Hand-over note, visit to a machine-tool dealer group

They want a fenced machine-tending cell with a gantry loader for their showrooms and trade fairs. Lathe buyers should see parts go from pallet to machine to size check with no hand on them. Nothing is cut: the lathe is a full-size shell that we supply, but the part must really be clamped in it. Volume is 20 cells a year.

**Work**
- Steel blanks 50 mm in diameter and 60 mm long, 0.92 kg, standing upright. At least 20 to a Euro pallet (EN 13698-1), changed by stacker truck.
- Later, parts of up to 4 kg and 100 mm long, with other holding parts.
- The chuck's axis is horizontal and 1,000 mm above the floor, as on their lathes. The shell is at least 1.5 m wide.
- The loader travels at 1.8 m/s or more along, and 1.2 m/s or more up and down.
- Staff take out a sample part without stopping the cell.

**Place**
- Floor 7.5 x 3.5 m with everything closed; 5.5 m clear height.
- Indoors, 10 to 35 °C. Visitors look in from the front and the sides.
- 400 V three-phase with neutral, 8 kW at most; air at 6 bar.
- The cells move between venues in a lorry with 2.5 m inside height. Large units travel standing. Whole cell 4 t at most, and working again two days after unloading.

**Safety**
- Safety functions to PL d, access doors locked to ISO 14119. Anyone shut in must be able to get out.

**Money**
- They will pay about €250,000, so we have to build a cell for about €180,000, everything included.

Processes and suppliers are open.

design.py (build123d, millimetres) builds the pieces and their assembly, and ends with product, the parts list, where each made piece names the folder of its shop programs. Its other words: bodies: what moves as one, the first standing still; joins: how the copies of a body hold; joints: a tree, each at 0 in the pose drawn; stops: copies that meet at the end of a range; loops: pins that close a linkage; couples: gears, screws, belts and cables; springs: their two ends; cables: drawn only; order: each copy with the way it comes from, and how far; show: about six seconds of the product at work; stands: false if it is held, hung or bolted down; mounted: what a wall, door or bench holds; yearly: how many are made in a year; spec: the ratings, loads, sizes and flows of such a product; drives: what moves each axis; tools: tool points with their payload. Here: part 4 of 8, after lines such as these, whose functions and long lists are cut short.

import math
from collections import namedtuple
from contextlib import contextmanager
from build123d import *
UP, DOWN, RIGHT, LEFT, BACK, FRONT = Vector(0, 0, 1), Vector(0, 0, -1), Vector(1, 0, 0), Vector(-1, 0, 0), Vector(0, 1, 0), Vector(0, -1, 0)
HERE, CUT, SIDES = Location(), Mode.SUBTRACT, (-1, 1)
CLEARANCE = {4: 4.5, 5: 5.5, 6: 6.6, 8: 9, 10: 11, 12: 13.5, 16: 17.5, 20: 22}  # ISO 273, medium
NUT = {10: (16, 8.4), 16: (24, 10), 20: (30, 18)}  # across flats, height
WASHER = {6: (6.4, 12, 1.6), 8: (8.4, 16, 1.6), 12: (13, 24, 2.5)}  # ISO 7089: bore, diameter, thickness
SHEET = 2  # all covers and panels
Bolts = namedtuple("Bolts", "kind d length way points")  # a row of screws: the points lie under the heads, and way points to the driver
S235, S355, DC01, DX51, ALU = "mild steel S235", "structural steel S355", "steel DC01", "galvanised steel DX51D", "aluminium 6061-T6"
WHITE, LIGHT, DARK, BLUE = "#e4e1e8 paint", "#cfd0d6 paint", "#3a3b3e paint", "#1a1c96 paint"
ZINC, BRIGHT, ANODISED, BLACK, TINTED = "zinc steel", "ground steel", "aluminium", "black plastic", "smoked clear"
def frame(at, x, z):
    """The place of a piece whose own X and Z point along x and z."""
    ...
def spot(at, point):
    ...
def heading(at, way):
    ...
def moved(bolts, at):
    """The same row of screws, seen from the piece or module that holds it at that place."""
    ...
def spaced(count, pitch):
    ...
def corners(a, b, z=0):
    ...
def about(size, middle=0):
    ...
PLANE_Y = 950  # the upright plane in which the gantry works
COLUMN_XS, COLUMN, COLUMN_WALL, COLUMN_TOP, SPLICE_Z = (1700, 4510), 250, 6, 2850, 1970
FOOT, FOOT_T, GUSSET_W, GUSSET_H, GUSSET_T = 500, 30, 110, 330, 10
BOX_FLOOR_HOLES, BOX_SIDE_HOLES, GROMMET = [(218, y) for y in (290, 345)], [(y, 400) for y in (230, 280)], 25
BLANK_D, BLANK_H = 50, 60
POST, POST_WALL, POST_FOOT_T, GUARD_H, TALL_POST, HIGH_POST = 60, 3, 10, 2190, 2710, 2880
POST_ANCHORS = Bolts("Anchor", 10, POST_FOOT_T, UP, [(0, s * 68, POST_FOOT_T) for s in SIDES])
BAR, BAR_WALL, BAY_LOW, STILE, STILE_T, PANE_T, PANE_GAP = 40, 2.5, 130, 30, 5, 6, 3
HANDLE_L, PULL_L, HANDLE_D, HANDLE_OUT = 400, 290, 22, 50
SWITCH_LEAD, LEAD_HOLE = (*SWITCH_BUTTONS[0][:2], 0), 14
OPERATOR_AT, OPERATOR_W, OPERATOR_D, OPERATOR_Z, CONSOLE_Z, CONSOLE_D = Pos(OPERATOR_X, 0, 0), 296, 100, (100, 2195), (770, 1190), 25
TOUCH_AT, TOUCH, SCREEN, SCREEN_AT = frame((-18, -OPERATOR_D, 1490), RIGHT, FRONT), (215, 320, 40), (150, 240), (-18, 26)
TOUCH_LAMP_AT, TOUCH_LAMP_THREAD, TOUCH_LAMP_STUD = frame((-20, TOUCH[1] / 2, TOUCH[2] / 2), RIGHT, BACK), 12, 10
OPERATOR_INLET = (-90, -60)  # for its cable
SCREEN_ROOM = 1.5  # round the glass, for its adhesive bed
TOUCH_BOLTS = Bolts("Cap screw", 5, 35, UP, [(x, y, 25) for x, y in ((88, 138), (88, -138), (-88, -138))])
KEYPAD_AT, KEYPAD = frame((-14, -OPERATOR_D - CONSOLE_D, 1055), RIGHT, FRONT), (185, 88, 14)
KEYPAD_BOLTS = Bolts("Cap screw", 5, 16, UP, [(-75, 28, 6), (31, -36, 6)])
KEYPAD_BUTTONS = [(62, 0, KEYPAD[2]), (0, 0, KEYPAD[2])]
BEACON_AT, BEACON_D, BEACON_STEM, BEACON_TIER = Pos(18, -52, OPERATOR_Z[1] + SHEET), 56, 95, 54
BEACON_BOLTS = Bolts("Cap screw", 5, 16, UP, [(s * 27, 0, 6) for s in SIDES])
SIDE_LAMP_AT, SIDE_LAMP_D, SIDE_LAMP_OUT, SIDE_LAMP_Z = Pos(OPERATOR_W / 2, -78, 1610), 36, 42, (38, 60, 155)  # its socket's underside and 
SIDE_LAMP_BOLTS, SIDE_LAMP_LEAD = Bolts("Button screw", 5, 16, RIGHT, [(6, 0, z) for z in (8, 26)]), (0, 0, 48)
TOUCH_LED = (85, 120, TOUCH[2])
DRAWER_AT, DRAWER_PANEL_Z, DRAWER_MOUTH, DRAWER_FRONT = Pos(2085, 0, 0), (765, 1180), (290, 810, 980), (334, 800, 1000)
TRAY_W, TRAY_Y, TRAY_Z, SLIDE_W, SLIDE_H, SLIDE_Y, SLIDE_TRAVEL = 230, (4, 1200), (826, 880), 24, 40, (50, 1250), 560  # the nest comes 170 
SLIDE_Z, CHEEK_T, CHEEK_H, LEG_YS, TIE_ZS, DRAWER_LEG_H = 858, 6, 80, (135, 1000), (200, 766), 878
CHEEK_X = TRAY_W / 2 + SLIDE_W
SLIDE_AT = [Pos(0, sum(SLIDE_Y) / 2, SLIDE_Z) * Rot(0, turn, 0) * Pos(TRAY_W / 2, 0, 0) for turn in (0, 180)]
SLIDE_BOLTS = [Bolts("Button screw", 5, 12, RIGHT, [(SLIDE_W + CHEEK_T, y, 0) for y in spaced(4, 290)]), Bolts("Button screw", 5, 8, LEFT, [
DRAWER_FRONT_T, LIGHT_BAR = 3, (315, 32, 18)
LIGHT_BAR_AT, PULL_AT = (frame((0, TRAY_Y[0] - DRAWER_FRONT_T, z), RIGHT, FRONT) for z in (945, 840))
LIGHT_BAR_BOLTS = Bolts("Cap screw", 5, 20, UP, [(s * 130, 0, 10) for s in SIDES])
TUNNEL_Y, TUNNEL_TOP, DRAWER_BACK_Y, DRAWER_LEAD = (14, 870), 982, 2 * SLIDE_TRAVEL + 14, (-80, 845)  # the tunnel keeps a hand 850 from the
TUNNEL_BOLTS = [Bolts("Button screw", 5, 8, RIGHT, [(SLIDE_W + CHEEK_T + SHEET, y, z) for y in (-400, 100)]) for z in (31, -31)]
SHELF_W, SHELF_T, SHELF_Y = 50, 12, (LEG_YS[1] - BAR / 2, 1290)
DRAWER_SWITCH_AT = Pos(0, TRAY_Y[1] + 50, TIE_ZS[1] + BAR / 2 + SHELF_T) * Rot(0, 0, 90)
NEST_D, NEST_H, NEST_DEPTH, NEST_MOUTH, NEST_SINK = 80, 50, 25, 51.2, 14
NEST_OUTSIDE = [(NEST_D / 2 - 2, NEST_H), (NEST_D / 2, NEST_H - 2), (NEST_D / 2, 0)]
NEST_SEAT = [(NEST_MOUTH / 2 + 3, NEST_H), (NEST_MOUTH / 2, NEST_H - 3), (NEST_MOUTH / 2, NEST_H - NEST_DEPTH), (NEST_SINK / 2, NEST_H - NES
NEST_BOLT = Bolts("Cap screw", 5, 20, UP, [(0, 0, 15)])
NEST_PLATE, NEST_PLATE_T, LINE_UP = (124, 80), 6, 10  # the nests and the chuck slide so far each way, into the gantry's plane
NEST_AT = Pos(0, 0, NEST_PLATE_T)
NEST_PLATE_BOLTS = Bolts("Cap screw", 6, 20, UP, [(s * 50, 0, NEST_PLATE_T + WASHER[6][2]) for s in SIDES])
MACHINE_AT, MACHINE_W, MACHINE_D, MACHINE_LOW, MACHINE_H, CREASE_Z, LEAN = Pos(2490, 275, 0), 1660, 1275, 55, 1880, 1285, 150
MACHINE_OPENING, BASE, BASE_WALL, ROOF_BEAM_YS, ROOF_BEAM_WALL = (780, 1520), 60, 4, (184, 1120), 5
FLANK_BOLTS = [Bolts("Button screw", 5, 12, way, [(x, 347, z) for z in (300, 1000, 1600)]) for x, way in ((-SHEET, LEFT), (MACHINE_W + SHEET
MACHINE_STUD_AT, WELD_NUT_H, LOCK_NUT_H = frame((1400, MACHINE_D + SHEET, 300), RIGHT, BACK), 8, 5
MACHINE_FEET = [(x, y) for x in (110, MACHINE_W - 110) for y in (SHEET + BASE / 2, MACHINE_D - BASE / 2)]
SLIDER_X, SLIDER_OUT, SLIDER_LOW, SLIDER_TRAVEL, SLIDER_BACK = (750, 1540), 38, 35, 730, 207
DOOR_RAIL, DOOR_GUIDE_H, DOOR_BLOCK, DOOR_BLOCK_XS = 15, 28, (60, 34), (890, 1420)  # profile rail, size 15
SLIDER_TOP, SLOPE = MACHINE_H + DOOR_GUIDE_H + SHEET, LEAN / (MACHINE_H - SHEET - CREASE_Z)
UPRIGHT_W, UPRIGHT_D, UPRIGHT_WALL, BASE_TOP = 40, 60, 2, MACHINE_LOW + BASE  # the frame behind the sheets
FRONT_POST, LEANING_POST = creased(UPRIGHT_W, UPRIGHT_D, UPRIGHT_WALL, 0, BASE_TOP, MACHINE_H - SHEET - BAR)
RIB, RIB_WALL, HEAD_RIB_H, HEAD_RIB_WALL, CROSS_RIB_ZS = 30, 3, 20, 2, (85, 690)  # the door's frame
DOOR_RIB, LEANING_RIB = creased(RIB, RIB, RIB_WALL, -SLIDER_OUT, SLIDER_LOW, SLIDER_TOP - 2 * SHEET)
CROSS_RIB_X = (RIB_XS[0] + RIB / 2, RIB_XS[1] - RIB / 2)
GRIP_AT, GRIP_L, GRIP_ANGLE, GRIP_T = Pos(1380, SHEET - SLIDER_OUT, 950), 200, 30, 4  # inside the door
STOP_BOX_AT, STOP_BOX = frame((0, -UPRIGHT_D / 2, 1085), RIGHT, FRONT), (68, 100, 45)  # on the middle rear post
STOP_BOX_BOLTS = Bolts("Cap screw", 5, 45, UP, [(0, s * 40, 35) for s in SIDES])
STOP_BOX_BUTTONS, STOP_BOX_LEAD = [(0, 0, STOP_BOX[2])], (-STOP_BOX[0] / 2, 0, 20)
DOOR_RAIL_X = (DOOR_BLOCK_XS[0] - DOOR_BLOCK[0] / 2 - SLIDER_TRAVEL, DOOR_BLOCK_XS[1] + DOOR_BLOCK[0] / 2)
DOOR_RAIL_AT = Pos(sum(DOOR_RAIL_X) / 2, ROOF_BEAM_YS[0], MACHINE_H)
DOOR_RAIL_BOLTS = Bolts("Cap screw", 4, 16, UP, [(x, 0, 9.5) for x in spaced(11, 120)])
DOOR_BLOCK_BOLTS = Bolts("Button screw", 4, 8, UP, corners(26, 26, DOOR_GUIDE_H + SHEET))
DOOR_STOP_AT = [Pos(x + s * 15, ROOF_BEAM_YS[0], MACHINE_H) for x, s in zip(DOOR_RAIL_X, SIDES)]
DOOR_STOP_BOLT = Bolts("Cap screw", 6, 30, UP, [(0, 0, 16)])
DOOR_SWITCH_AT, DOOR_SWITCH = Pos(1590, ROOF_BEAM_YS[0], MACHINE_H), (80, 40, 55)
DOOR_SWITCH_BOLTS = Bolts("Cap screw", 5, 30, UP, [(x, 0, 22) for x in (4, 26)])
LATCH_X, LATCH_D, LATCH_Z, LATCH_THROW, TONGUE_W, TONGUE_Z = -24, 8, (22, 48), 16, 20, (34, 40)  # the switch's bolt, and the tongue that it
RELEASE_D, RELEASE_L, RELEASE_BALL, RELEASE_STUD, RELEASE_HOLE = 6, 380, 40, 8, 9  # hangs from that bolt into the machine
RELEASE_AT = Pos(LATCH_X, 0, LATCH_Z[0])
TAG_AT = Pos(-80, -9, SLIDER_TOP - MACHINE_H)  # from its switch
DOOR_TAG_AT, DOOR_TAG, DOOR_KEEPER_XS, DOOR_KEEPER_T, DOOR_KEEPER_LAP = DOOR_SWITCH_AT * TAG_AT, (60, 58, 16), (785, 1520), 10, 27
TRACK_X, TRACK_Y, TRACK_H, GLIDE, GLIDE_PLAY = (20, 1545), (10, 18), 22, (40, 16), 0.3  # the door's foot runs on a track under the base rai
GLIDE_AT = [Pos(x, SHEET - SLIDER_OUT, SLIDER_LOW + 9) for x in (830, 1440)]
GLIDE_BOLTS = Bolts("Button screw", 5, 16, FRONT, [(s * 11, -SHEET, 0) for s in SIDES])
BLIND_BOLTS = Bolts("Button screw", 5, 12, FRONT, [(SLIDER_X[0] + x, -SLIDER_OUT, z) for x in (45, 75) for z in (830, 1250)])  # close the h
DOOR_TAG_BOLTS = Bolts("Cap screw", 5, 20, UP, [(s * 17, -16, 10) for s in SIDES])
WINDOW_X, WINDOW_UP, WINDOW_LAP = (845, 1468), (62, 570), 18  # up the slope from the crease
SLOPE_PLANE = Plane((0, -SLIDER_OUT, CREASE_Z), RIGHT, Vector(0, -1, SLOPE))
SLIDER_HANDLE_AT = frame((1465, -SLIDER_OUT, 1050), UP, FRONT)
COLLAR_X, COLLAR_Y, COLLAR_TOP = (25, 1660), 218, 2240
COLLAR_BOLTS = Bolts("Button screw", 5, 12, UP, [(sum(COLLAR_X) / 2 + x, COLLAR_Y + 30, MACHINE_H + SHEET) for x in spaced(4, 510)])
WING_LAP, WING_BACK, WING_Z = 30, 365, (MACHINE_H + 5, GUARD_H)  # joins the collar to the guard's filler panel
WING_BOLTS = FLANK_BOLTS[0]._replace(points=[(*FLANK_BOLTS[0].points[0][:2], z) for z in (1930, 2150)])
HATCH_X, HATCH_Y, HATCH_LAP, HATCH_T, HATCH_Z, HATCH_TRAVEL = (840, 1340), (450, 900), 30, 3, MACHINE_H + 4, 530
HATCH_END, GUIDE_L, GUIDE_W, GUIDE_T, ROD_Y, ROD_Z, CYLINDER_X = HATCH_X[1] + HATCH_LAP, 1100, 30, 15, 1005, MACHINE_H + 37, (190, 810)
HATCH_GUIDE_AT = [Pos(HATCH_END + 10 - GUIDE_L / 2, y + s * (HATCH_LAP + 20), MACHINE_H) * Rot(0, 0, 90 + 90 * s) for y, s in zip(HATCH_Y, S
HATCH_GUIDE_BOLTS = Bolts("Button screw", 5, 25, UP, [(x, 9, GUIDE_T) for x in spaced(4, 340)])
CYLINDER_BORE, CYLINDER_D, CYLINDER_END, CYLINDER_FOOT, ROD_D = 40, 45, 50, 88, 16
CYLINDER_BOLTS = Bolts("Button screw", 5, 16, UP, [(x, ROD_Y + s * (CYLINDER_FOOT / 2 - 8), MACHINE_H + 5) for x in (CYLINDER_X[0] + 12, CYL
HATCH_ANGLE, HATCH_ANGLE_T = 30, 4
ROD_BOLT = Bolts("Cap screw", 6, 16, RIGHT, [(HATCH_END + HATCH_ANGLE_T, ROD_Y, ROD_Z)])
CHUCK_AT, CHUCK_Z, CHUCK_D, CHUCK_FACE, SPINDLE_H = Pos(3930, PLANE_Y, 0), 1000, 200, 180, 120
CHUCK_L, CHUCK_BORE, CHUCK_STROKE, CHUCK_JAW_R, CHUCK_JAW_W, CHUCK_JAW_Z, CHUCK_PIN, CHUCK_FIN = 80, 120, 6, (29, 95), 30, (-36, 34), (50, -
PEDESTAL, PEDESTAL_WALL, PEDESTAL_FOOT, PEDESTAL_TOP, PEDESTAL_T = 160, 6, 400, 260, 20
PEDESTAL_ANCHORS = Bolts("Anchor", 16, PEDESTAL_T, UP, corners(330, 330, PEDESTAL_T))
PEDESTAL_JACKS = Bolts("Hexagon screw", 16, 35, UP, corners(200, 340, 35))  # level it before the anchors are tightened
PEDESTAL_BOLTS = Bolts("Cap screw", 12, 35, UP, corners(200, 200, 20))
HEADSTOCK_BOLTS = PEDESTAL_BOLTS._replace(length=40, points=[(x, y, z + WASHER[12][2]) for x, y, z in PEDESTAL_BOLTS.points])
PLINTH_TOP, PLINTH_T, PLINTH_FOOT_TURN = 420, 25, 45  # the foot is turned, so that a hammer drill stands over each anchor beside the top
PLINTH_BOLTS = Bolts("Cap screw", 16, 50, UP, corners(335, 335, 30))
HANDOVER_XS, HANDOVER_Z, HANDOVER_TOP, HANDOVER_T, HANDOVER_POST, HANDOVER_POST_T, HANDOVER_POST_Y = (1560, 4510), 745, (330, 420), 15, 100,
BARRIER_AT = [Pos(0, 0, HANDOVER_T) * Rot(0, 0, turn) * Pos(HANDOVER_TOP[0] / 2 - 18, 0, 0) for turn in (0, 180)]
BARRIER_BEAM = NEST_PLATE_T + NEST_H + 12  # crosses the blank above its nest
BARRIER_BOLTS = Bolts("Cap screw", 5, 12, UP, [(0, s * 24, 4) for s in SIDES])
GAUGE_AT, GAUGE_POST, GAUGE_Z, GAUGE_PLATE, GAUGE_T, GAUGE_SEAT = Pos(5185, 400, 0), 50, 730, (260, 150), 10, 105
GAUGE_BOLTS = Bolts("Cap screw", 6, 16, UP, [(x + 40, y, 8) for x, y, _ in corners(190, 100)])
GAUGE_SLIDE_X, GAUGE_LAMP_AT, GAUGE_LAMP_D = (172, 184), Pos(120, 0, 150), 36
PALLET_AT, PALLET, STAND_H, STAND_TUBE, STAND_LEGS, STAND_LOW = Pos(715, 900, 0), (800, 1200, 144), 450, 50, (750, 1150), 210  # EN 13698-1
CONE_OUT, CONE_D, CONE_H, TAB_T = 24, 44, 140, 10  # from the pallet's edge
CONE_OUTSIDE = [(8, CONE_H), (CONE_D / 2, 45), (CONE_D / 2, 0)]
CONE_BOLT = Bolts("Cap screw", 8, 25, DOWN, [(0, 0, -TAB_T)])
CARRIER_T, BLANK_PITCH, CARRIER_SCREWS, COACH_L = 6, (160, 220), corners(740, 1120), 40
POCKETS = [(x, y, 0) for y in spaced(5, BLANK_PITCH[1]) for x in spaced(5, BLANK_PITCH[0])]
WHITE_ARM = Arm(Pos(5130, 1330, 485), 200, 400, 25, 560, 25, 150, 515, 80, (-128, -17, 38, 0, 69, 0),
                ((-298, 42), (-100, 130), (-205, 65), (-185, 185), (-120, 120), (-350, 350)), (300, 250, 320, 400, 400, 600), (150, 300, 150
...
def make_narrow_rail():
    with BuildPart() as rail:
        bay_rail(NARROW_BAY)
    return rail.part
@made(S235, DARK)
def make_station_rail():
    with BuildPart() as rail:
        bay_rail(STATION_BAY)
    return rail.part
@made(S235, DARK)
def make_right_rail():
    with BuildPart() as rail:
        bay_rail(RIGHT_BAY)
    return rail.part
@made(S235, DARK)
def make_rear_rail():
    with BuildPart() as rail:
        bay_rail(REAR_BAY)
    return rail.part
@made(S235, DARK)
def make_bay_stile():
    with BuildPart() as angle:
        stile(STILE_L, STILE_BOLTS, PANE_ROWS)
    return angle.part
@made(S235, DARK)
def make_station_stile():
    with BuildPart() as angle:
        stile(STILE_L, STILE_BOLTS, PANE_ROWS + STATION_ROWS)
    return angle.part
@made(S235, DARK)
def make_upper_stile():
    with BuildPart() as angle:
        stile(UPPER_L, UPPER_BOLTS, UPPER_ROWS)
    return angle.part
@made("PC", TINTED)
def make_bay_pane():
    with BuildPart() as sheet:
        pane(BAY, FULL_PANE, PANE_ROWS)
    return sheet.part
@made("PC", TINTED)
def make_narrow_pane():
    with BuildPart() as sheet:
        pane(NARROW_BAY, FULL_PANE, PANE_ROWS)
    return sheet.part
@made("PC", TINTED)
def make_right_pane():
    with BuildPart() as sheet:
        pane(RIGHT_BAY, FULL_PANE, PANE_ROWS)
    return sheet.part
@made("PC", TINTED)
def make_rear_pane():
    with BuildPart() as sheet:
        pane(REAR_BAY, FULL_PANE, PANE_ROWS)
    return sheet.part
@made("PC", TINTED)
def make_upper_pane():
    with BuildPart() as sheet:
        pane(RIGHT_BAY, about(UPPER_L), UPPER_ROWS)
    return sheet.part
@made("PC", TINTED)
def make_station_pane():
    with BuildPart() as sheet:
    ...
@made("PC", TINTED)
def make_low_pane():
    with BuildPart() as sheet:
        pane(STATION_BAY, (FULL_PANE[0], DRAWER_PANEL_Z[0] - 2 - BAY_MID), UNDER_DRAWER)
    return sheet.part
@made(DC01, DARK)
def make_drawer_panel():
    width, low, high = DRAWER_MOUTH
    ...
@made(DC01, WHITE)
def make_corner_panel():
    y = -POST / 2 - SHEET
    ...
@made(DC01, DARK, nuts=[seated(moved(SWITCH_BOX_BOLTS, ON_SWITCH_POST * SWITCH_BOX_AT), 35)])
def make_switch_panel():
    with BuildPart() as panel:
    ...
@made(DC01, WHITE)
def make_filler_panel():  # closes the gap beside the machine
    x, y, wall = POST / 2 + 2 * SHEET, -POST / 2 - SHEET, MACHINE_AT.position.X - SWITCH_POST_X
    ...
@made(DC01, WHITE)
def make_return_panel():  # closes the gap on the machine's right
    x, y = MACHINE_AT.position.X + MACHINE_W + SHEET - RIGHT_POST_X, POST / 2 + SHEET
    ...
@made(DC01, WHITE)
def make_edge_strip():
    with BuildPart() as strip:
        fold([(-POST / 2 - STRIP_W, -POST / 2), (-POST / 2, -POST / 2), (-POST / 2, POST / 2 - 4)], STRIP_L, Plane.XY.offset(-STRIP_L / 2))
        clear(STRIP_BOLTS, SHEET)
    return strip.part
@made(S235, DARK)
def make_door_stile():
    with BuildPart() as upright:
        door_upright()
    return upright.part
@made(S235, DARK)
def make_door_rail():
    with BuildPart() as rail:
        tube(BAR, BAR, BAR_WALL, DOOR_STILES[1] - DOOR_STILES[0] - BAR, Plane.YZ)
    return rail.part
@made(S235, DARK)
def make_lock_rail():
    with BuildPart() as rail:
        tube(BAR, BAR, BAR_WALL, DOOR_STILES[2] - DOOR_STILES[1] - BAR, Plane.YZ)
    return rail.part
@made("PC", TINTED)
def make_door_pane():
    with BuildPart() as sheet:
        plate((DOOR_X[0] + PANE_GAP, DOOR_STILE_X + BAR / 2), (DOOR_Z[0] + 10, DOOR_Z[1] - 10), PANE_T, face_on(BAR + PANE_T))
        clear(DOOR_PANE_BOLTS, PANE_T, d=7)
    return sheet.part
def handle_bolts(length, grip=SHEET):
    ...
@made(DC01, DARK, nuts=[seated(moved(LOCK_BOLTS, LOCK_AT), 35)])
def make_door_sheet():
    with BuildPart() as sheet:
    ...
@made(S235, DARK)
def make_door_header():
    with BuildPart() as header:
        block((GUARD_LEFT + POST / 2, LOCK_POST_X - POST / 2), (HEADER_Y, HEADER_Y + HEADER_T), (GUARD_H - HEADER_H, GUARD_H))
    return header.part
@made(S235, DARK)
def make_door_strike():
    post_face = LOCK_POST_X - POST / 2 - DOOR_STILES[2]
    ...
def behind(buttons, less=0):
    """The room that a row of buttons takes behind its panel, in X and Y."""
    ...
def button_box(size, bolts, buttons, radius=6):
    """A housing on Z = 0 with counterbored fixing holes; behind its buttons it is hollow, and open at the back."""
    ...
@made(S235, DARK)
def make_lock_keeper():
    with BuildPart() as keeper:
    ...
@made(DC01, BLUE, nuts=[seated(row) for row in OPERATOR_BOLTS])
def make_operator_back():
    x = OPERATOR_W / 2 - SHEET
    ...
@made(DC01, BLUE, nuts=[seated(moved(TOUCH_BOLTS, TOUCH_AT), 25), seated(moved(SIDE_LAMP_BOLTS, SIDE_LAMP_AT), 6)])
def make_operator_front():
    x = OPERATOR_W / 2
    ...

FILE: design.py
@made(DC01, BLUE, nuts=[seated(moved(BEACON_BOLTS, BEACON_AT), 6)])
def make_operator_cap():
    with BuildPart() as cap:
        plate(about(OPERATOR_W), (-OPERATOR_D, -2), SHEET, Plane.XY.offset(OPERATOR_Z[1]), 4)
        nut_holes(NUT_SEATS["Operator cap"])
        drill(18, [BEACON_AT.position], DOWN, SHEET)
        drill(GROMMET, [(*OPERATOR_INLET, OPERATOR_Z[1])], UP, SHEET)
    return cap.part


@made(DC01, BLUE, nuts=[seated(moved(KEYPAD_BOLTS, KEYPAD_AT), 6)])
def make_console():
    y, (low, high) = -OPERATOR_D, CONSOLE_Z
    with BuildPart() as console:
        fold([(y, high), (y - CONSOLE_D, high), (y - CONSOLE_D, low), (y, low)], OPERATOR_W - 8, Plane.YZ.offset(4 - OPERATOR_W / 2))
        nut_holes(NUT_SEATS["Console"])
        plate(*behind(KEYPAD_BUTTONS, 4), SHEET, Plane(KEYPAD_AT).offset(-SHEET), 5, CUT)  # window for the contact blocks
    return console.part


TOUCH_PANEL, BEACON = "touch panel 10 inch, portrait, 24 V 15 W", "stack light 24 V 3 W, three tiers, on a stem"


@bought(TOUCH_PANEL, "#26272a plastic", 1500, "pa6", threads=thread(TOUCH_LAMP_THREAD, TOUCH_LAMP_AT.position, FRONT, TOUCH_LAMP_STUD + 3))
def make_touch_panel():
    with BuildPart() as panel:
        button_box(TOUCH, TOUCH_BOLTS, [], 22)
        plate(about(SCREEN[0] + 2 * SCREEN_ROOM, SCREEN_AT[0]), about(SCREEN[1] + 2 * SCREEN_ROOM, SCREEN_AT[1]), 3, Plane.XY.offset(TOUCH[2] - 3), 3 + SCREEN_ROOM, CUT)
        boss(8, [TOUCH_LED], UP, 1.5)
        drill(TOUCH_LAMP_THREAD, [TOUCH_LAMP_AT.position], FRONT, TOUCH_LAMP_STUD + 3)
    return panel.part


@bought(TOUCH_PANEL, "white plastic", 250, "glass")
def make_touch_screen():
    with BuildPart() as screen:
        plate(about(SCREEN[0], SCREEN_AT[0]), about(SCREEN[1], SCREEN_AT[1]), 3, Plane.XY.offset(TOUCH[2] - 3), 3)
    return screen.part


@bought(TOUCH_PANEL, "red plastic", 10, "pa6", threads=thread(TOUCH_LAMP_THREAD, (0, 0, 0), DOWN, TOUCH_LAMP_STUD, True))
def make_panel_lamp():
    with BuildPart() as lamp:
        disc(30, 0, 20)
        fillet(lamp.edges().sort_by(Axis.Z)[-1], 6)
        disc(TOUCH_LAMP_THREAD, -TOUCH_LAMP_STUD, 0)
    return lamp.part


@bought("button plate with two holes 22 mm", "#7d8084 paint", 330, "aluminium")
def make_button_plate():
    with BuildPart() as keypad:
        button_box(KEYPAD, KEYPAD_BOLTS, KEYPAD_BUTTONS, 14)
    return keypad.part


@bought(BEACON, ANODISED, 160, "aluminium")
def make_beacon_stem():
    with BuildPart() as stem:
        turned([(0, 0), (36, 0), (36, 6), (14, 6), (14, BEACON_STEM - 25), (BEACON_D / 2, BEACON_STEM - 15), (BEACON_D / 2, BEACON_STEM), (0, BEACON_STEM)])
        clear(BEACON_BOLTS, 6)
    return stem.part


def beacon_tier():
    turned([(0, 0), (BEACON_D / 2, 0), (BEACON_D / 2, BEACON_TIER - 3), (BEACON_D / 2 - 2, BEACON_TIER), (0, BEACON_TIER)])


@bought(BEACON, "#19d36b plastic", 60, "PC")
def make_green_tier():
    with BuildPart() as tier:
        beacon_tier()
    return tier.part


@bought(BEACON, "#dfe3ea plastic", 60, "PC")
def make_clear_tier():
    with BuildPart() as tier:
        beacon_tier()
    return tier.part


@bought(BEACON, "#dfe3ea plastic", 60, "PC")
def make_top_tier():
    with BuildPart() as tier:
        beacon_tier()
        fillet(tier.edges().sort_by(Axis.Z)[-1], 2)
    return tier.part


SIDE_LAMP = "signal lamp 24 V 2 W, white, on a wall bracket"


@bought(SIDE_LAMP, BLACK, 60, "pa6")
def make_lamp_bracket():
    low, high, _ = SIDE_LAMP_Z
    with BuildPart() as bracket:
        plate(about(28), (0, high), 6, Plane.YZ)
        block((0, SIDE_LAMP_OUT), about(20), (low, high))
        boss(SIDE_LAMP_D, [(SIDE_LAMP_OUT, 0, low)], UP, high - low)
        clear(SIDE_LAMP_BOLTS, 6)
    return bracket.part


@bought(SIDE_LAMP, "white plastic", 45, "PC")
def make_side_lamp():
    with BuildPart() as lamp:
        boss(SIDE_LAMP_D, [(SIDE_LAMP_OUT, 0, SIDE_LAMP_Z[1])], UP, SIDE_LAMP_Z[2] - SIDE_LAMP_Z[1])
        fillet(lamp.edges().sort_by(Axis.Z)[-1], 8)
    return lamp.part


# ================================================================ sample drawer
@made(S235, DARK)
def make_drawer_leg():
    with BuildPart() as leg:
        tube(BAR, BAR, BAR_WALL, DRAWER_LEG_H - POST_FOOT_T)
    return leg.part


@made(S235, DARK)
def make_drawer_tie():
    with BuildPart() as tie:
        tube(BAR, BAR, BAR_WALL, 2 * (CHEEK_X + CHEEK_T), Plane.YZ.offset(-CHEEK_X - CHEEK_T))
    return tie.part


@made(S235, DARK)
def make_drawer_cheek():
    with BuildPart() as cheek:
        plate(about(SLIDE_Y[1] - SLIDE_Y[0]), about(CHEEK_H), CHEEK_T, Plane.YZ.offset(SLIDE_W))
        clear(SLIDE_BOLTS[0], CHEEK_T)
        for row in TUNNEL_BOLTS:
            tap(row)
    return cheek.part


@made(S235, DARK)
def make_lock_shelf():
    with BuildPart() as shelf:
        block(about(SHELF_W), SHELF_Y, (TIE_ZS[1] + BAR / 2, DRAWER_SWITCH_AT.position.Z))
        tap(moved(DOOR_SWITCH_BOLTS, DRAWER_SWITCH_AT), SHELF_T)
    return shelf.part


@made(DC01, DARK)
def make_drawer_tunnel():
    x, low = CHEEK_X + CHEEK_T, DRAWER_LEG_H + 2
    with BuildPart() as tunnel:
        fold([(-x, low), (-x, TUNNEL_TOP), (x, TUNNEL_TOP), (x, low)], TUNNEL_Y[1] - TUNNEL_Y[0], face_on(TUNNEL_Y[1]))
        for row, at in zip(TUNNEL_BOLTS, SLIDE_AT):
            clear(moved(row, at), SHEET)
    return tunnel.part


SLIDE = "telescopic slide 40 x 1200, three members, full extension, with end stops and hold-in, 60 kg a pair"
SLIDE_HALF = about(SLIDE_Y[1] - SLIDE_Y[0])


def slide_member(side, bolts):
    """A channel that grips one half of the middle member."""
    mid = SLIDE_W / 2
    block((mid + side * 0.5, mid + side * mid), SLIDE_HALF, about(SLIDE_H))
    block((mid, mid + side * 5.1), SLIDE_HALF, about(20.2), CUT)
    block((mid + side * 2, mid + side * 5.1), SLIDE_HALF, about(30.2), CUT)
    tap(bolts)


@bought(SLIDE, ZINC, 2550, threads=tapped(SLIDE_BOLTS[0], CHEEK_T, 0.9))
def make_slide_outer():
    with BuildPart() as member:
        slide_member(1, SLIDE_BOLTS[0])
    return member.part


@bought(SLIDE, ZINC, 2100)
def make_slide_middle():
    with BuildPart() as member:
        block(about(10, SLIDE_W / 2), SLIDE_HALF, about(20))
        for side in SIDES:
            block((SLIDE_W / 2 + side * 2.1, SLIDE_W / 2 + side * 5), SLIDE_HALF, about(30))
    return member.part


@bought(SLIDE, ZINC, 2550, threads=tapped(SLIDE_BOLTS[1], SHEET, 0.9))
def make_slide_inner():
    with BuildPart() as member:
        slide_member(-1, SLIDE_BOLTS[1])
    return member.part


TRAY_NEST_AT = Pos(0, PLANE_Y, TRAY_Z[0] + SHEET)


@made(DC01, DARK, nuts=[seated(moved(NEST_PLATE_BOLTS, TRAY_NEST_AT), NEST_PLATE_T + WASHER[6][2]), seated(moved(DOOR_TAG_BOLTS, DRAWER_SWITCH_AT * TAG_AT), 10)])
def make_drawer_tray():
    x, (low, high) = TRAY_W / 2, TRAY_Z
    with BuildPart() as tray:
        fold([(-x, high), (-x, low), (x, low), (x, high)], TRAY_Y[1] - TRAY_Y[0], face_on(TRAY_Y[1]))
        for at in SLIDE_AT:
            clear(moved(SLIDE_BOLTS[1], at), SHEET)
        nut_holes(NUT_SEATS["Drawer tray"])
    return tray.part


@made(DC01, DARK, nuts=[seated(moved(LIGHT_BAR_BOLTS, LIGHT_BAR_AT), 10)])
def make_drawer_front():
    width, low, high = DRAWER_FRONT
    with BuildPart() as front:
        plate(about(width), (low, high), DRAWER_FRONT_T, face_on(TRAY_Y[0]), 5)
        nut_holes(NUT_SEATS["Drawer front"], DRAWER_FRONT_T)
        drill(LEAD_HOLE, [LIGHT_BAR_AT.position], BACK, DRAWER_FRONT_T)
        clear(moved(handle_bolts(PULL_L, DRAWER_FRONT_T), PULL_AT), DRAWER_FRONT_T)
    return front.part


@made(DC01, DARK)
def make_drawer_back():  # closes the mouth when the drawer is out
    x, wing, low, step, top = TRAY_W / 2 - SHEET, CHEEK_X - 2, TRAY_Z[0] + SHEET, TRAY_Z[1] + 2, DRAWER_MOUTH[2] - 3
    half = [(x - 3, low), (x, low + 3), (x, step), (wing, step), (wing, top)]
    with BuildPart() as back:
        slab([*half, *[(-a, z) for a, z in half[::-1]]], SHEET, face_on(DRAWER_BACK_Y))
        drill(LEAD_HOLE, [(DRAWER_LEAD[0], DRAWER_BACK_Y, DRAWER_LEAD[1])], FRONT, SHEET)
    return back.part


@bought("LED signal bar 315 mm, green, 24 V 5 W", "#19e36b plastic", 170, "PC")
def make_light_bar():
    with BuildPart() as bar:
        button_box(LIGHT_BAR, LIGHT_BAR_BOLTS, [], 8)
    return bar.part


@made("acetal (POM)", BLACK)
def make_nest():  # holds a blank upright
    with BuildPart() as nest:
        turned([(0, 0), *NEST_OUTSIDE[::-1], *NEST_SEAT, (0, NEST_H - NEST_DEPTH)])
        clear(NEST_BOLT, NEST_H)
        drill(NEST_SINK, NEST_BOLT.points, UP, NEST_H)
    return nest.part


@made(S235, ZINC)
def make_nest_plate():  # clamped once the gantry's gripper, holding a blank in the nest, has centred it
    with BuildPart() as slider:
        plate(about(NEST_PLATE[0]), about(NEST_PLATE[1]), NEST_PLATE_T, radius=8)
        slotted(NEST_PLATE_BOLTS, LINE_UP, NEST_PLATE_T)
        tap(moved(NEST_BOLT, NEST_AT))
    return slider.part


# ================================================================ machine enclosure
FRONT_LINE = [(LEAN, MACHINE_H - SHEET), (0, CREASE_Z), (0, MACHINE_LOW)]
INSIDE_W = MACHINE_W - 2 * SHEET


@made(S235, WHITE)
def make_base_rail():
    with BuildPart() as rail:
        tube(BASE, BASE, BASE_WALL, INSIDE_W, Plane((SHEET, 0, BASE / 2), BACK, RIGHT))
        drill(CLEARANCE[10], [(x, 0, 0) for x, _ in MACHINE_FEET[::2]], UP, BASE / 2)
    return rail.part


@made(S235, WHITE)
def make_base_tie():
    with BuildPart() as tie:
        tube(BASE, BASE, BASE_WALL, MACHINE_D - SHEET - 2 * BASE, Plane((0, 0, BASE / 2), RIGHT, BACK))
    return tie.part


@made(S235, WHITE)
def make_front_post():
    with BuildPart() as upright:
        mitred_tube(FRONT_POST)
    return upright.part


@made(S235, WHITE)
def make_leaning_post():  # carries the roof beam on which the door hangs
    with BuildPart() as upright:
        mitred_tube(LEANING_POST)
    return upright.part


STOP_BOX_NUTS = seated(moved(STOP_BOX_BOLTS, STOP_BOX_AT), 35)


@made(S235, WHITE)
def make_wall_post():
    with BuildPart() as upright:
        tube(UPRIGHT_W, UPRIGHT_D, UPRIGHT_WALL, MACHINE_H - SHEET - BASE_TOP)
        nut_holes([STOP_BOX_NUTS], UPRIGHT_WALL)
    return upright.part


def swivel_foot():
    turned([(0, 0), (30, 0), (30, 5), (10, 16), (5, 16), (5, 90), (0, 90)])


@bought("levelling foot M10 x 80, base 60, 350 kg", ZINC, 110, threads=thread(10, (0, 0, 16), UP, 74, True))
def make_levelling_foot():
    with BuildPart() as foot:
        swivel_foot()
    return foot.part


@bought("levelling foot M10 x 80, base 60 with anchor lug, 350 kg", ZINC, 330, threads=thread(10, (0, 0, 16), UP, 74, True))
def make_anchored_foot():
    with BuildPart() as foot:
        swivel_foot()
        plate((-FOOT_LUG_L - 18, 0), about(36), FOOT_LUG_T, radius=12)
        clear(CABINET_ANCHOR, FOOT_LUG_T)
    return foot.part


@bought("hexagon weld nut M10, DIN 929", ZINC, 10, threads=thread(10, (0, 0, 0), DOWN, WELD_NUT_H))
def make_weld_nut():
    with BuildPart() as nut:
        hexagon(17, -WELD_NUT_H, 0)
        disc(10, -WELD_NUT_H, 0, CUT)
    return nut.part


@bought("thin hexagon nut M10, ISO 4035", ZINC, 6, threads=thread(10, (0, 0, 0), DOWN, LOCK_NUT_H))
def make_lock_nut():
    with BuildPart() as nut:
        hexagon(NUT[10][0], -LOCK_NUT_H, 0)
        disc(10, -LOCK_NUT_H, 0, CUT)
    return nut.part


@made(S235, WHITE)
def make_door_keeper():  # hooks round the sliding door's lower edge, so that a knock can't swing it out
    lip, floor, top = -SLIDER_OUT - 5, SLIDER_LOW - 5, SLIDER_LOW + DOOR_KEEPER_LAP
    with BuildPart() as keeper:
        slab([(50, MACHINE_LOW), (TRACK_Y[1], MACHINE_LOW), (TRACK_Y[1], floor), (lip, floor), (lip, top), (lip - 10, top), (lip - 10, floor - 12), (50, floor - 12)], DOOR_KEEPER_T, Plane.YZ.offset(-DOOR_KEEPER_T / 2), 2)
    return keeper.part


@made(S235, WHITE)
def make_door_track():
    with BuildPart() as track:
        block(TRACK_X, TRACK_Y, (MACHINE_LOW - TRACK_H, MACHINE_LOW))
    return track.part


@made("acetal (POM)", BLACK)
def make_door_glide():  # the door leans on the track through two of these, with 20 N each
    with BuildPart() as glide:
        block(about(GLIDE[0]), (0, TRACK_Y[0] - GLIDE_PLAY + SLIDER_OUT - SHEET), about(GLIDE[1]))
        tap(GLIDE_BOLTS)
    return glide.part

@made(DC01, WHITE)
def make_machine_side():
    with BuildPart() as side:
        slab([(SHEET, MACHINE_LOW), (MACHINE_D, MACHINE_LOW), (MACHINE_D, MACHINE_H - SHEET), (LEAN + SHEET + 0.1, MACHINE_H - SHEET), (SHEET, CREASE_Z - 0.6)], SHEET, Plane.YZ)
        nut_holes([seated(FLANK_BOLTS[0])])
    return side.part


@made(DC01, WHITE)
def make_machine_back():  # one of two halves
    with BuildPart() as back:
        plate((0, MACHINE_W / 2), (MACHINE_LOW, MACHINE_H - SHEET), SHEET, face_on(MACHINE_D + SHEET), 0)
    return back.part


@made(DC01, WHITE)
def make_machine_front():
    with BuildPart() as front:
        fold([(LEAN - 0.25, MACHINE_H - SHEET - 1), *FRONT_LINE[1:]], MACHINE_OPENING[0], Plane.YZ)
    return front.part


@made(DC01, WHITE)
def make_machine_jamb():
    with BuildPart() as jamb:
        fold([(LEAN - 0.25, MACHINE_H - SHEET - 1), *FRONT_LINE[1:]], MACHINE_W - MACHINE_OPENING[1], Plane.YZ.offset(MACHINE_OPENING[1]))
    return jamb.part


ON_ROOF_BEAM = [moved(DOOR_RAIL_BOLTS, DOOR_RAIL_AT), moved(DOOR_SWITCH_BOLTS, DOOR_SWITCH_AT)]
DOOR_STOP_NUTS = [seated(moved(DOOR_STOP_BOLT, at), 16 + SHEET) for at in DOOR_STOP_AT]
RELEASE_WAY = [spot(DOOR_SWITCH_AT, (LATCH_X, 0, 0))]


@made(S235, WHITE)
def make_roof_beam():
    with BuildPart() as beam:
        tube(BAR, BAR, ROOF_BEAM_WALL, INSIDE_W, Plane((SHEET, ROOF_BEAM_YS[0], MACHINE_H - SHEET - BAR / 2), BACK, RIGHT))
        nut_holes(DOOR_STOP_NUTS, ROOF_BEAM_WALL)
        for row in ON_ROOF_BEAM:
            tap(row)
        drill(RELEASE_HOLE, RELEASE_WAY, DOWN, SHEET + BAR)
    return beam.part


@made(DC01, WHITE, nuts=[seated(COLLAR_BOLTS), seated(CYLINDER_BOLTS, 5), *[seated(moved(HATCH_GUIDE_BOLTS, at), GUIDE_T) for at in HATCH_GUIDE_AT]])
def make_machine_roof():
    roof = Plane.XY.offset(MACHINE_H - SHEET)
    with BuildPart() as top:
        plate((0, MACHINE_W), (LEAN, MACHINE_D + SHEET), SHEET, roof, 0)
        plate(HATCH_X, HATCH_Y, SHEET, roof, 10, CUT)
        for row in (*ON_ROOF_BEAM, *[moved(DOOR_STOP_BOLT, at) for at in DOOR_STOP_AT]):
            clear(row, row.length)
        nut_holes(NUT_SEATS["Machine roof"])
        drill(RELEASE_HOLE, RELEASE_WAY, DOWN, SHEET)
    return top.part


@made(DC01, LIGHT)
def make_collar():
    with BuildPart() as collar:
        fold([(COLLAR_Y + 20, COLLAR_TOP), (COLLAR_Y, COLLAR_TOP), (COLLAR_Y, MACHINE_H), (COLLAR_Y + 50, MACHINE_H)], COLLAR_X[1] - COLLAR_X[0], Plane.YZ.offset(COLLAR_X[0]))
        clear(COLLAR_BOLTS, SHEET)
        drill(LEAD_HOLE, [(DOOR_SWITCH_AT.position.X, COLLAR_Y, MACHINE_H + 20)], BACK, SHEET)  # the door switch's lead
    return collar.part


@made(DC01, LIGHT, nuts=[seated(WING_BOLTS)])
def make_collar_wing():  # closes the guard over the machine's left corner
    y = COLLAR_Y + SHEET
    with BuildPart() as wing:
        fold([(0, WING_BACK), (0, y), (COLLAR_X[0] + WING_LAP, y)], WING_Z[1] - WING_Z[0], Plane.XY.offset(WING_Z[0]))
        nut_holes(NUT_SEATS["Collar wing"])
    return wing.part


DOOR_BLOCK_AT = [Pos(x, ROOF_BEAM_YS[0], MACHINE_H) for x in DOOR_BLOCK_XS]


@made(DC01, WHITE, nuts=[seated(moved(DOOR_TAG_BOLTS, DOOR_TAG_AT), 10), BLIND_BOLTS])
def make_sliding_door():
    with BuildPart() as slider:
        fold([(SLIDER_BACK, SLIDER_TOP), (SLOPE * (SLIDER_TOP - CREASE_Z) - SLIDER_OUT, SLIDER_TOP), (-SLIDER_OUT, CREASE_Z), (-SLIDER_OUT, SLIDER_LOW)], SLIDER_X[1] - SLIDER_X[0], Plane.YZ.offset(SLIDER_X[0]))
        plate(WINDOW_X, WINDOW_UP, SHEET + 2, SLOPE_PLANE.offset(-SHEET - 1), 6, CUT)
        clear(moved(handle_bolts(HANDLE_L), SLIDER_HANDLE_AT), SHEET)
        for at in DOOR_BLOCK_AT:
            clear(moved(DOOR_BLOCK_BOLTS, at), SHEET)
        for at in GLIDE_AT:
            clear(moved(GLIDE_BOLTS, at), SHEET)
        nut_holes(NUT_SEATS["Sliding door"])
    return slider.part


@made(S235, WHITE)
def make_door_rib():  # with its leaning half, it keeps an edge of the door within 3 mm under a pull of 300 N
    with BuildPart() as rib:
        mitred_tube(DOOR_RIB)
    return rib.part


@made(S235, WHITE)
def make_leaning_rib():
    with BuildPart() as rib:
        mitred_tube(LEANING_RIB)
    return rib.part


@made(S235, WHITE)
def make_cross_rib():
    with BuildPart() as rib:
        tube(RIB, RIB, RIB_WALL, CROSS_RIB_X[1] - CROSS_RIB_X[0], Plane.YZ.offset(CROSS_RIB_X[0]))
    return rib.part


@made(S235, WHITE)
def make_head_rib():  # braces the flange by which the door hangs
    with BuildPart() as rib:
        tube(RIB, HEAD_RIB_H, HEAD_RIB_WALL, CROSS_RIB_X[1] - CROSS_RIB_X[0], Plane.YZ.offset(CROSS_RIB_X[0]))
    return rib.part


@made(S235, WHITE)
def make_inner_grip():  # slides the door open from within
    a, t = GRIP_ANGLE, GRIP_T
    with BuildPart() as grip:
        slab([(0, 0), (a, 0), (a, t), (t, t), (t, a), (0, a)], GRIP_L)
    return grip.part


@made("PC", "#a9c9f2 plastic")
def make_machine_window():
    with BuildPart() as window:
        plate((WINDOW_X[0] - WINDOW_LAP, WINDOW_X[1] + WINDOW_LAP), (WINDOW_UP[0] - WINDOW_LAP, WINDOW_UP[1] + WINDOW_LAP), PANE_T, radius=6)
    return window.part


DOOR_GUIDE = "profile rail guide 15, 1320 long, with two blocks, 11.4 kN each"


@bought(DOOR_GUIDE, BRIGHT, 1900, "bearing steel")
def make_door_rail_guide():
    with BuildPart() as rail:
        rail_section(DOOR_RAIL_X[1] - DOOR_RAIL_X[0], DOOR_RAIL, DOOR_RAIL, 11)
        clear(DOOR_RAIL_BOLTS, DOOR_RAIL, 6)
    return rail.part


@bought(DOOR_GUIDE, BRIGHT, 180, "bearing steel", threads=tapped(DOOR_BLOCK_BOLTS, SHEET, 1))
def make_door_block():
    with BuildPart() as runner:
        block(about(DOOR_BLOCK[0]), about(DOOR_BLOCK[1]), (4.3, DOOR_GUIDE_H))
        rail_section(DOOR_BLOCK[0], DOOR_RAIL, DOOR_RAIL, 11, 0.1, CUT)
        tap(DOOR_BLOCK_BOLTS, 1)
    return runner.part


@bought("door stop 30 x 30 x 24 with rubber buffer and M6 fixing", BLACK, 25, "pa6")
def make_door_stop():
    with BuildPart() as stop:
        button_box((30, 30, 24), DOOR_STOP_BOLT, [], 2)
    return stop.part


LOCKING_SWITCH = "guard locking switch 24 V to ISO 14119, coded, two channels, 1300 N, with spring-locked bolt drawn by a solenoid or by an escape release"


@bought(LOCKING_SWITCH, "#5a2c2c plastic", 320, "pa6")
def make_door_switch():  # locks the machine's door, and the drawer
    with BuildPart() as switch:
        button_box(DOOR_SWITCH, DOOR_SWITCH_BOLTS, [], 4)
        block((-DOOR_SWITCH[0] / 2, LATCH_X + 14), about(TONGUE_W + 3), (TONGUE_Z[0] - 1.5, TONGUE_Z[1] + 1.5), CUT)
        drill(LATCH_D + 0.1, [(LATCH_X, 0, LATCH_Z[1])], DOWN, LATCH_Z[1] - LATCH_Z[0] + LATCH_THROW)
        drill(RELEASE_D + 0.5, [(LATCH_X, 0, 0)], UP, LATCH_Z[0])
    return switch.part


@bought(LOCKING_SWITCH, BRIGHT, 10, threads=thread(5, RELEASE_AT.position, UP, RELEASE_STUD + 2))
def make_switch_bolt():
    with BuildPart() as bolt:
        boss(LATCH_D, [RELEASE_AT.position], UP, LATCH_Z[1] - LATCH_Z[0])
        drill(5, [RELEASE_AT.position], UP, RELEASE_STUD + 2)
    return bolt.part


@bought("escape release for the guard locking switch: pull rod with M5 stud and red ball knob, stays pulled until it is reset", "red plastic", 125, threads=thread(5, (0, 0, 0), UP, RELEASE_STUD, True))
def make_escape_pull():  # pulled from inside the machine, it draws the bolt without power, which stops the cell
    with BuildPart() as pull:
        disc(5, 0, RELEASE_STUD)
        disc(RELEASE_D, -RELEASE_L, 0)
        disc(RELEASE_BALL, -RELEASE_L - RELEASE_BALL, -RELEASE_L)
        fillet(pull.edges().filter_by(GeomType.CIRCLE).group_by(SortBy.RADIUS)[-1], 0.4 * RELEASE_BALL)
    return pull.part


@bought("button box with one hole 22 mm and a cable gland, yellow", "yellow plastic", 180, "pa6")
def make_stop_box():
    with BuildPart() as box:
        button_box(STOP_BOX, STOP_BOX_BOLTS, STOP_BOX_BUTTONS)
        drill(6.5, [STOP_BOX_LEAD], RIGHT, STOP_BOX[0] / 2)
    return box.part


@bought("coded steel tongue for the guard locking switch", ZINC, 420)
def make_door_tag():
    x, y, z = spot(TAG_AT.inverse(), (LATCH_X, 0, TONGUE_Z[0]))
    with BuildPart() as tag:
        button_box(DOOR_TAG, DOOR_TAG_BOLTS, [], 3)
        plate((0, x + 12), about(TONGUE_W, y), TONGUE_Z[1] - TONGUE_Z[0], Plane.XY.offset(z), 6)
        drill(LATCH_D + 1, [(x, y, z)], UP, DOOR_TAG[2])
    return tag.part


@made(DC01, WHITE)
def make_roof_hatch():
    front, back, top = HATCH_Y[0] - HATCH_LAP, HATCH_Y[1] + HATCH_LAP, ROD_Z + 16
    with BuildPart() as hatch:
        plate((HATCH_X[0] - HATCH_LAP, HATCH_END - 12), (front, back), HATCH_T, Plane.XY.offset(HATCH_Z), 0)
        fold([(HATCH_END - 40, HATCH_Z), (HATCH_END, HATCH_Z), (HATCH_END, top)], back - front - 30, face_on(back - 15), HATCH_T)
    return hatch.part


@made(S235, WHITE)
def make_hatch_angle():  # runs along the hatch's flange and on to the cylinder's rod
    x, z, a, t, start = HATCH_END, ROD_Z - 14, HATCH_ANGLE, HATCH_ANGLE_T, HATCH_Y[0] - HATCH_LAP + 15
    with BuildPart() as angle:
        slab([(x, z), (x + a, z), (x + a, z + t), (x + t, z + t), (x + t, z + a), (x, z + a)], ROD_Y + 20 - start, face_on(ROD_Y + 20))
        clear(ROD_BOLT, t)
    return angle.part

@made("acetal (POM)", BLACK)
def make_hatch_guide():
    low, high = HATCH_Z - MACHINE_H, HATCH_Z - MACHINE_H + HATCH_T + 1.2
    with BuildPart() as guide:
        slab([(0, 0), (GUIDE_W, 0), (GUIDE_W, low), (18.5, low), (18.5, high), (GUIDE_W, high), (GUIDE_W, GUIDE_T), (0, GUIDE_T)], GUIDE_L, Plane.YZ.offset(-GUIDE_L / 2))
        clear(HATCH_GUIDE_BOLTS, GUIDE_T, d=7)  # acetal needs room to grow
    return guide.part


HATCH_CYLINDER = "round air cylinder 40 x 530, 750 N out and 630 N in at 6 bar, with adjustable end cushions, feet, valve 24 V and two switches"


@bought(HATCH_CYLINDER, ANODISED, 1200, "aluminium")
def make_hatch_cylinder():
    left, right = CYLINDER_X
    with BuildPart() as barrel:
        boss(CYLINDER_D, [(left, ROD_Y, ROD_Z)], RIGHT, right - left)
        for x in (left, right - 24):
            block((x, x + 24), about(CYLINDER_FOOT, ROD_Y), (MACHINE_H, MACHINE_H + 5))
            block((x, x + 24), about(CYLINDER_END, ROD_Y), (MACHINE_H, ROD_Z + CYLINDER_END / 2))
        drill(CYLINDER_BORE + 0.1, [(left + 24, ROD_Y, ROD_Z)], RIGHT, right - left - 48)
        drill(ROD_D + 0.1, [(right, ROD_Y, ROD_Z)], LEFT, 30)
        clear(CYLINDER_BOLTS, 5)
    return barrel.part


@bought(HATCH_CYLINDER, "chrome", 1000, threads=tapped(ROD_BOLT, HATCH_ANGLE_T))
def make_hatch_rod():
    with BuildPart() as rod:
        boss(CYLINDER_BORE, [(CYLINDER_X[1] - 44, ROD_Y, ROD_Z)], RIGHT, 20)
        boss(ROD_D, [(CYLINDER_X[1] - 30, ROD_Y, ROD_Z)], RIGHT, HATCH_END - CYLINDER_X[1] + 30)
        tap(ROD_BOLT)
    return rod.part


# The enclosure is a demonstration shell: its chuck clamps the blank, but has no spindle drive and does not turn
CHUCK = "stationary pneumatic three-jaw chuck 200 on a stand, a cylinder with wedge piston, 6 mm a jaw, with valve 24 V, check valve that keeps the grip, and clamped-part switch"


@bought(CHUCK, BRIGHT, 44000, "cast iron")
def make_headstock():
    nose = CHUCK_L - CHUCK_FACE
    with BuildPart() as stock:
        plate(about(240), about(PEDESTAL_TOP), 20, radius=10)
        plate((nose + 15, 115), about(150), SPINDLE_H + 70, Plane.XY.offset(20), 15)
        boss(130, [(nose, 0, SPINDLE_H)], RIGHT, 30)  # spindle nose
        slotted(HEADSTOCK_BOLTS, LINE_UP, 20)
    return stock.part


@bought(CHUCK, BRIGHT, 14500)
def make_chuck_body():
    low = CHUCK_JAW_Z[0]
    with BuildPart() as body:
        disc(CHUCK_D, -CHUCK_L, 0)
        disc(CHUCK_BORE, -68 - CHUCK_STROKE, -58, CUT)
        disc(30.1, -58, -12, CUT)
        with PolarLocations(0, 3):
            with Locations((30, 0, -30)):
                Box(60, CHUCK_FIN + 0.4, 30, mode=CUT)  # room for the wedge
            with Locations((62, 0, low / 2)):
                Box(80, CHUCK_JAW_W + 0.1, 0.1 - low, mode=CUT)
            with Locations((80, 0, -10)):
                Box(42, CHUCK_JAW_W + 8.1, 8.1, mode=CUT)  # T-slot
    return body.part


@bought(CHUCK, BRIGHT, 1300)
def make_chuck_piston():
    with BuildPart() as piston:
        disc(CHUCK_BORE - 0.1, -68, -58)
        disc(30, -58, -14)
        wedge((0, 58), (-38, -16), CHUCK_FIN, CHUCK_PIN, 8, CHUCK_STROKE)
    return piston.part


@bought(CHUCK, "blackened steel", 1000)
def make_chuck_jaw():
    with BuildPart() as jaw:
        block(CHUCK_JAW_R, about(CHUCK_JAW_W), CHUCK_JAW_Z)
        block((66, CHUCK_JAW_R[1]), about(CHUCK_JAW_W + 8), about(8, -10))
        block((CHUCK_JAW_R[0], 66), about(CHUCK_FIN + 0.4), (CHUCK_JAW_Z[0], -15), CUT)
        boss(8, [(CHUCK_PIN[0], -CHUCK_JAW_W / 2, CHUCK_PIN[1])], BACK, CHUCK_JAW_W)
    return jaw.part


# ================================================================ pedestals and stations
@made(S235, DARK)
def make_pedestal_foot():
    with BuildPart() as foot:
        plate(about(PEDESTAL_FOOT), about(PEDESTAL_FOOT), PEDESTAL_T, radius=20)
        clear(PEDESTAL_ANCHORS, PEDESTAL_T)
        tap(PEDESTAL_JACKS)
    return foot.part


@made(S235, DARK)
def make_pedestal_top():
    with BuildPart() as top:
        plate(about(PEDESTAL_TOP), about(PEDESTAL_TOP), PEDESTAL_T, Plane.XY.offset(-PEDESTAL_T), 20)
        disc(60, -PEDESTAL_T, 0, CUT)
        tap(PEDESTAL_BOLTS)
    return top.part


@made(S235, DARK)
def make_arm_pedestal():
    with BuildPart() as shaft:
        tube(PEDESTAL, PEDESTAL, PEDESTAL_WALL, WHITE_ARM.at.position.Z - 2 * PEDESTAL_T)
    return shaft.part


@made(S235, DARK)
def make_chuck_pedestal():
    with BuildPart() as shaft:
        tube(PEDESTAL, PEDESTAL, PEDESTAL_WALL, CHUCK_Z - SPINDLE_H - 2 * PEDESTAL_T)
    return shaft.part


@made(S355, DARK)
def make_plinth_tube():
    with BuildPart() as shaft:
        tube(COLUMN, COLUMN, 10, BLUE_ARM.at.position.Z - FOOT_T - PLINTH_T)
    return shaft.part


@made(S355, DARK)
def make_plinth_top():
    with BuildPart() as top:
        plate(about(PLINTH_TOP), about(PLINTH_TOP), PLINTH_T, Plane.XY.offset(-PLINTH_T), 20)
        disc(100, -PLINTH_T, 0, CUT)
        tap(PLINTH_BOLTS)
    return top.part


@made(S235, DARK)
def make_handover_post():
    a = HANDOVER_POST / 2
    with BuildPart() as upright:
        fold([(-a, a - 20), (-a, -a), (a, -a), (a, a - 20)], HANDOVER_Z - POST_FOOT_T, Plane.XY.offset(POST_FOOT_T), HANDOVER_POST_T)
        plate(about(40), (320, 665), HANDOVER_POST_T, face_on(HANDOVER_POST_T - a), 6, CUT)
    return upright.part


HANDOVER_ANCHORS = POST_ANCHORS._replace(points=corners(160, 200, POST_FOOT_T))
HANDOVER_JACKS = Bolts("Hexagon screw", 10, 40, UP, corners(150, 120, 40))


@made(S235, DARK)
def make_handover_foot():
    with BuildPart() as foot:
        plate(about(210), about(250), POST_FOOT_T, radius=20)
        clear(HANDOVER_ANCHORS, POST_FOOT_T)
        tap(HANDOVER_JACKS)
    return foot.part


@made(S235, "#8b8e94 paint")
def make_handover_table():  # its datum is under the nest
    with BuildPart() as table:
        plate(about(HANDOVER_TOP[0]), about(HANDOVER_TOP[1], -120), HANDOVER_T, radius=15)
        tap(moved(NEST_PLATE_BOLTS, Pos(0, 0, HANDOVER_T)), HANDOVER_T)
        for at in BARRIER_AT:
            tap(moved(BARRIER_BOLTS, at), HANDOVER_T)
    return table.part


@bought("light barrier 24 V, M12 plug, on a bracket", ANODISED, 90, "aluminium")
def make_light_barrier():
    with BuildPart() as sensor:
        block(about(26), about(64), (0, 4))
        block(about(20), about(30), (4, BARRIER_BEAM + 10))
        boss(14, [(-10, 0, BARRIER_BEAM)], LEFT, 2)  # lens
        boss(12, [(10, 0, 30)], RIGHT, 18)
        clear(BARRIER_BOLTS, 4)
    return sensor.part


@made(S235, "#8b8e94 paint")
def make_gauge_post():
    with BuildPart() as upright:
        tube(GAUGE_POST, GAUGE_POST, 3, GAUGE_Z - POST_FOOT_T)
    return upright.part


@made(S235, "#8b8e94 paint")
def make_gauge_table():
    with BuildPart() as table:
        plate(about(GAUGE_PLATE[0], 40), about(GAUGE_PLATE[1]), GAUGE_T, Plane.XY.offset(-GAUGE_T), 10)
        tap(GAUGE_BOLTS)
    return table.part


GAUGE = "air gauging and blow-off unit for parts of 50 mm, 24 V, with probe and signal lamp"


@bought(GAUGE, "chrome", 4200, "aluminium")
def make_gauge():
    with BuildPart() as gauge:
        plate(about(220, 40), about(126), 8, radius=8)
        turned([(0, 8), (42, 8), (42, 95), (38, 95), (38, 105), (42, 105), (42, 135), (BLANK_D / 2 + 1, 135), (BLANK_D / 2 + 1, GAUGE_SEAT), (0, GAUGE_SEAT)])
        boss(48, [(78, 0, 8)], UP, 120)  # blow-off
        block((146, 176), about(40), (0, 8))
        block(GAUGE_SLIDE_X, about(40), (-70, 150))  # probe's slide
        boss(26, [(GAUGE_SLIDE_X[1], 0, 135)], LEFT, 60)
        boss(30, [GAUGE_LAMP_AT.position], DOWN, 12)
        clear(GAUGE_BOLTS, 8)
    return gauge.part


@bought(GAUGE, "#1420e0 plastic", 20, "PC")
def make_gauge_lamp():
    with BuildPart() as lamp:
        disc(GAUGE_LAMP_D, 0, GAUGE_LAMP_D)
        fillet(lamp.edges().sort_by(Axis.Z)[-1], 14)
    return lamp.part


@made(S235, "#6d7075 paint")
def make_stand_leg():
    with BuildPart() as leg:
        tube(STAND_TUBE, STAND_TUBE, 3, STAND_H - POST_FOOT_T)
    return leg.part


@made(S235, "#6d7075 paint")
def make_stand_cross():
    with BuildPart() as cross:
        tube(STAND_TUBE, STAND_TUBE, 3, STAND_LEGS[0] - STAND_TUBE, Plane.YZ.offset((STAND_TUBE - STAND_LEGS[0]) / 2))
    return cross.part


@made(S235, "#6d7075 paint")
def make_stand_side():
    with BuildPart() as side:
        tube(STAND_TUBE, STAND_TUBE, 3, STAND_LEGS[1] - STAND_TUBE, face_on((STAND_LEGS[1] - STAND_TUBE) / 2))
    return side.part


@made(S235, "#6d7075 paint")
def make_stand_tab():
    with BuildPart() as tab:
        plate((-CONE_OUT, 32), about(44), TAB_T, Plane.XY.offset(-TAB_T), 0)
        clear(CONE_BOLT, TAB_T)
    return tab.part


@made(ALU, ANODISED)
def make_centring_cone():
    with BuildPart() as cone:
        turned([(0, 0), *CONE_OUTSIDE[::-1], (0, CONE_H)])
        tap(CONE_BOLT)
    return cone.part


@bought("Euro pallet 800 x 1200, EN 13698-1", "pine", 24000, "pine")
def make_pallet():
    (width, length, height), board = PALLET, 22
    with BuildPart() as pallet:
        for x, wide in ((-350, 100), (0, 145), (350, 100)):
            block(about(wide, x), about(length), (0, board))
            for y in spaced(3, (length - 145) / 2):
                block(about(wide, x), about(145, y), (board, height - 2 * board))
        for y in spaced(3, (length - 145) / 2):
            block(about(width), about(145, y), (height - 2 * board, height - board))
        for x, wide in zip(spaced(5, (width - 145) / 4), (145, 100, 145, 100, 145)):
            block(about(wide, x), about(length), (height - board, height))
        drill(4.2, [(x, y, height) for x, y, _ in CARRIER_SCREWS], DOWN, COACH_L)  # pilot holes
    return pallet.part


@made("aluminium 5052-H32", "#85878c paint")
def make_part_carrier():
    with BuildPart() as carrier:
        plate(about(PALLET[0] - 10), about(PALLET[1] - 10), CARRIER_T, radius=15)
        drill(BLANK_D + 2, POCKETS, UP, CARRIER_T)
        drill(CLEARANCE[6], CARRIER_SCREWS, UP, CARRIER_T)
    return carrier.part


@bought("coach screw 6 x 40, DIN 571", ZINC, 9, threads=[{"male": True, "d": 6, "pitch": -2.6, "from": [0, 0, -0.4 * COACH_L], "to": [0, 0, -COACH_L]}])
def make_coach_screw():
    with BuildPart() as coach:
        disc(6, -COACH_L, 0)
        hexagon(10, 0, 4)
    return coach.part


@bought("blank 50 x 60, sawn from bright steel bar, the work", BRIGHT, 920, prop=True)
def make_blank():
    with BuildPart() as blank:
        disc(BLANK_D, 0, BLANK_H)
        chamfer(blank.edges().filter_by(GeomType.CIRCLE), 1)
    return blank.part


# ================================================================ six-axis arms; each link is drawn about its own joint, with the forearm along +X
WHITE_UNIT = "six-axis servo arm, 10 kg, reach 1100: braked servo motors with absolute encoders, strain wave reducers on crossed roller bearings"
BLUE_UNIT = "six-axis servo arm, 25 kg, reach 1730: braked servo motors with absolute encoders, cycloidal and strain wave reducers"
ARM_WHITE, ARM_BLUE = "#f1eef2 paint", "#16189a paint"


def limb(rows, plane, wall):
    """A loft through rounded sections: (along, across, up, width, height)."""
    sections = []
    for along, across, up, width, height in rows:
        with BuildSketch(plane.offset(along)) as section:
            with Locations((across, up)):
                RectangleRounded(width - 2 * wall, height - 2 * wall, 0.42 * min(width, height) - wall)
        sections.append(section.sketch)
    loft(sections)


def barrel(d, start, way, length, edge, wall):
    with BuildPart() as drum:
        boss(d - 2 * wall, [Vector(start) + way * wall], way, length - 2 * wall)
        fillet(drum.edges().filter_by(GeomType.CIRCLE), max(edge - wall, 1))
    add(drum.part)


def fork(half, beyond, axis, wall):
    """Cuts the gap between two cheeks, from beyond onward along X or Z."""
    far, near = (beyond - wall, 2000), about(1000)
    block(far if axis == Axis.X else near, about(2 * (half + wall)), near if axis == Axis.X else far, CUT)


def casting(form, wall, seats):
    """A hollow link, with an opening at each (place, diameter); the place's Z points into the link."""
    add(form(0))
    add(form(wall), mode=CUT)
    for at, d in seats:
        drill(d, [spot(at, (0, 0, -1))], heading(at, UP), 2 * wall + 6)


def across(x, y, z, way):
    return frame((x, y, z), RIGHT, BACK * way)


def along(x, z, way):
    return frame((x, 0, z), BACK, RIGHT * way)


def output_d(size):
    return 0.75 * size[0]
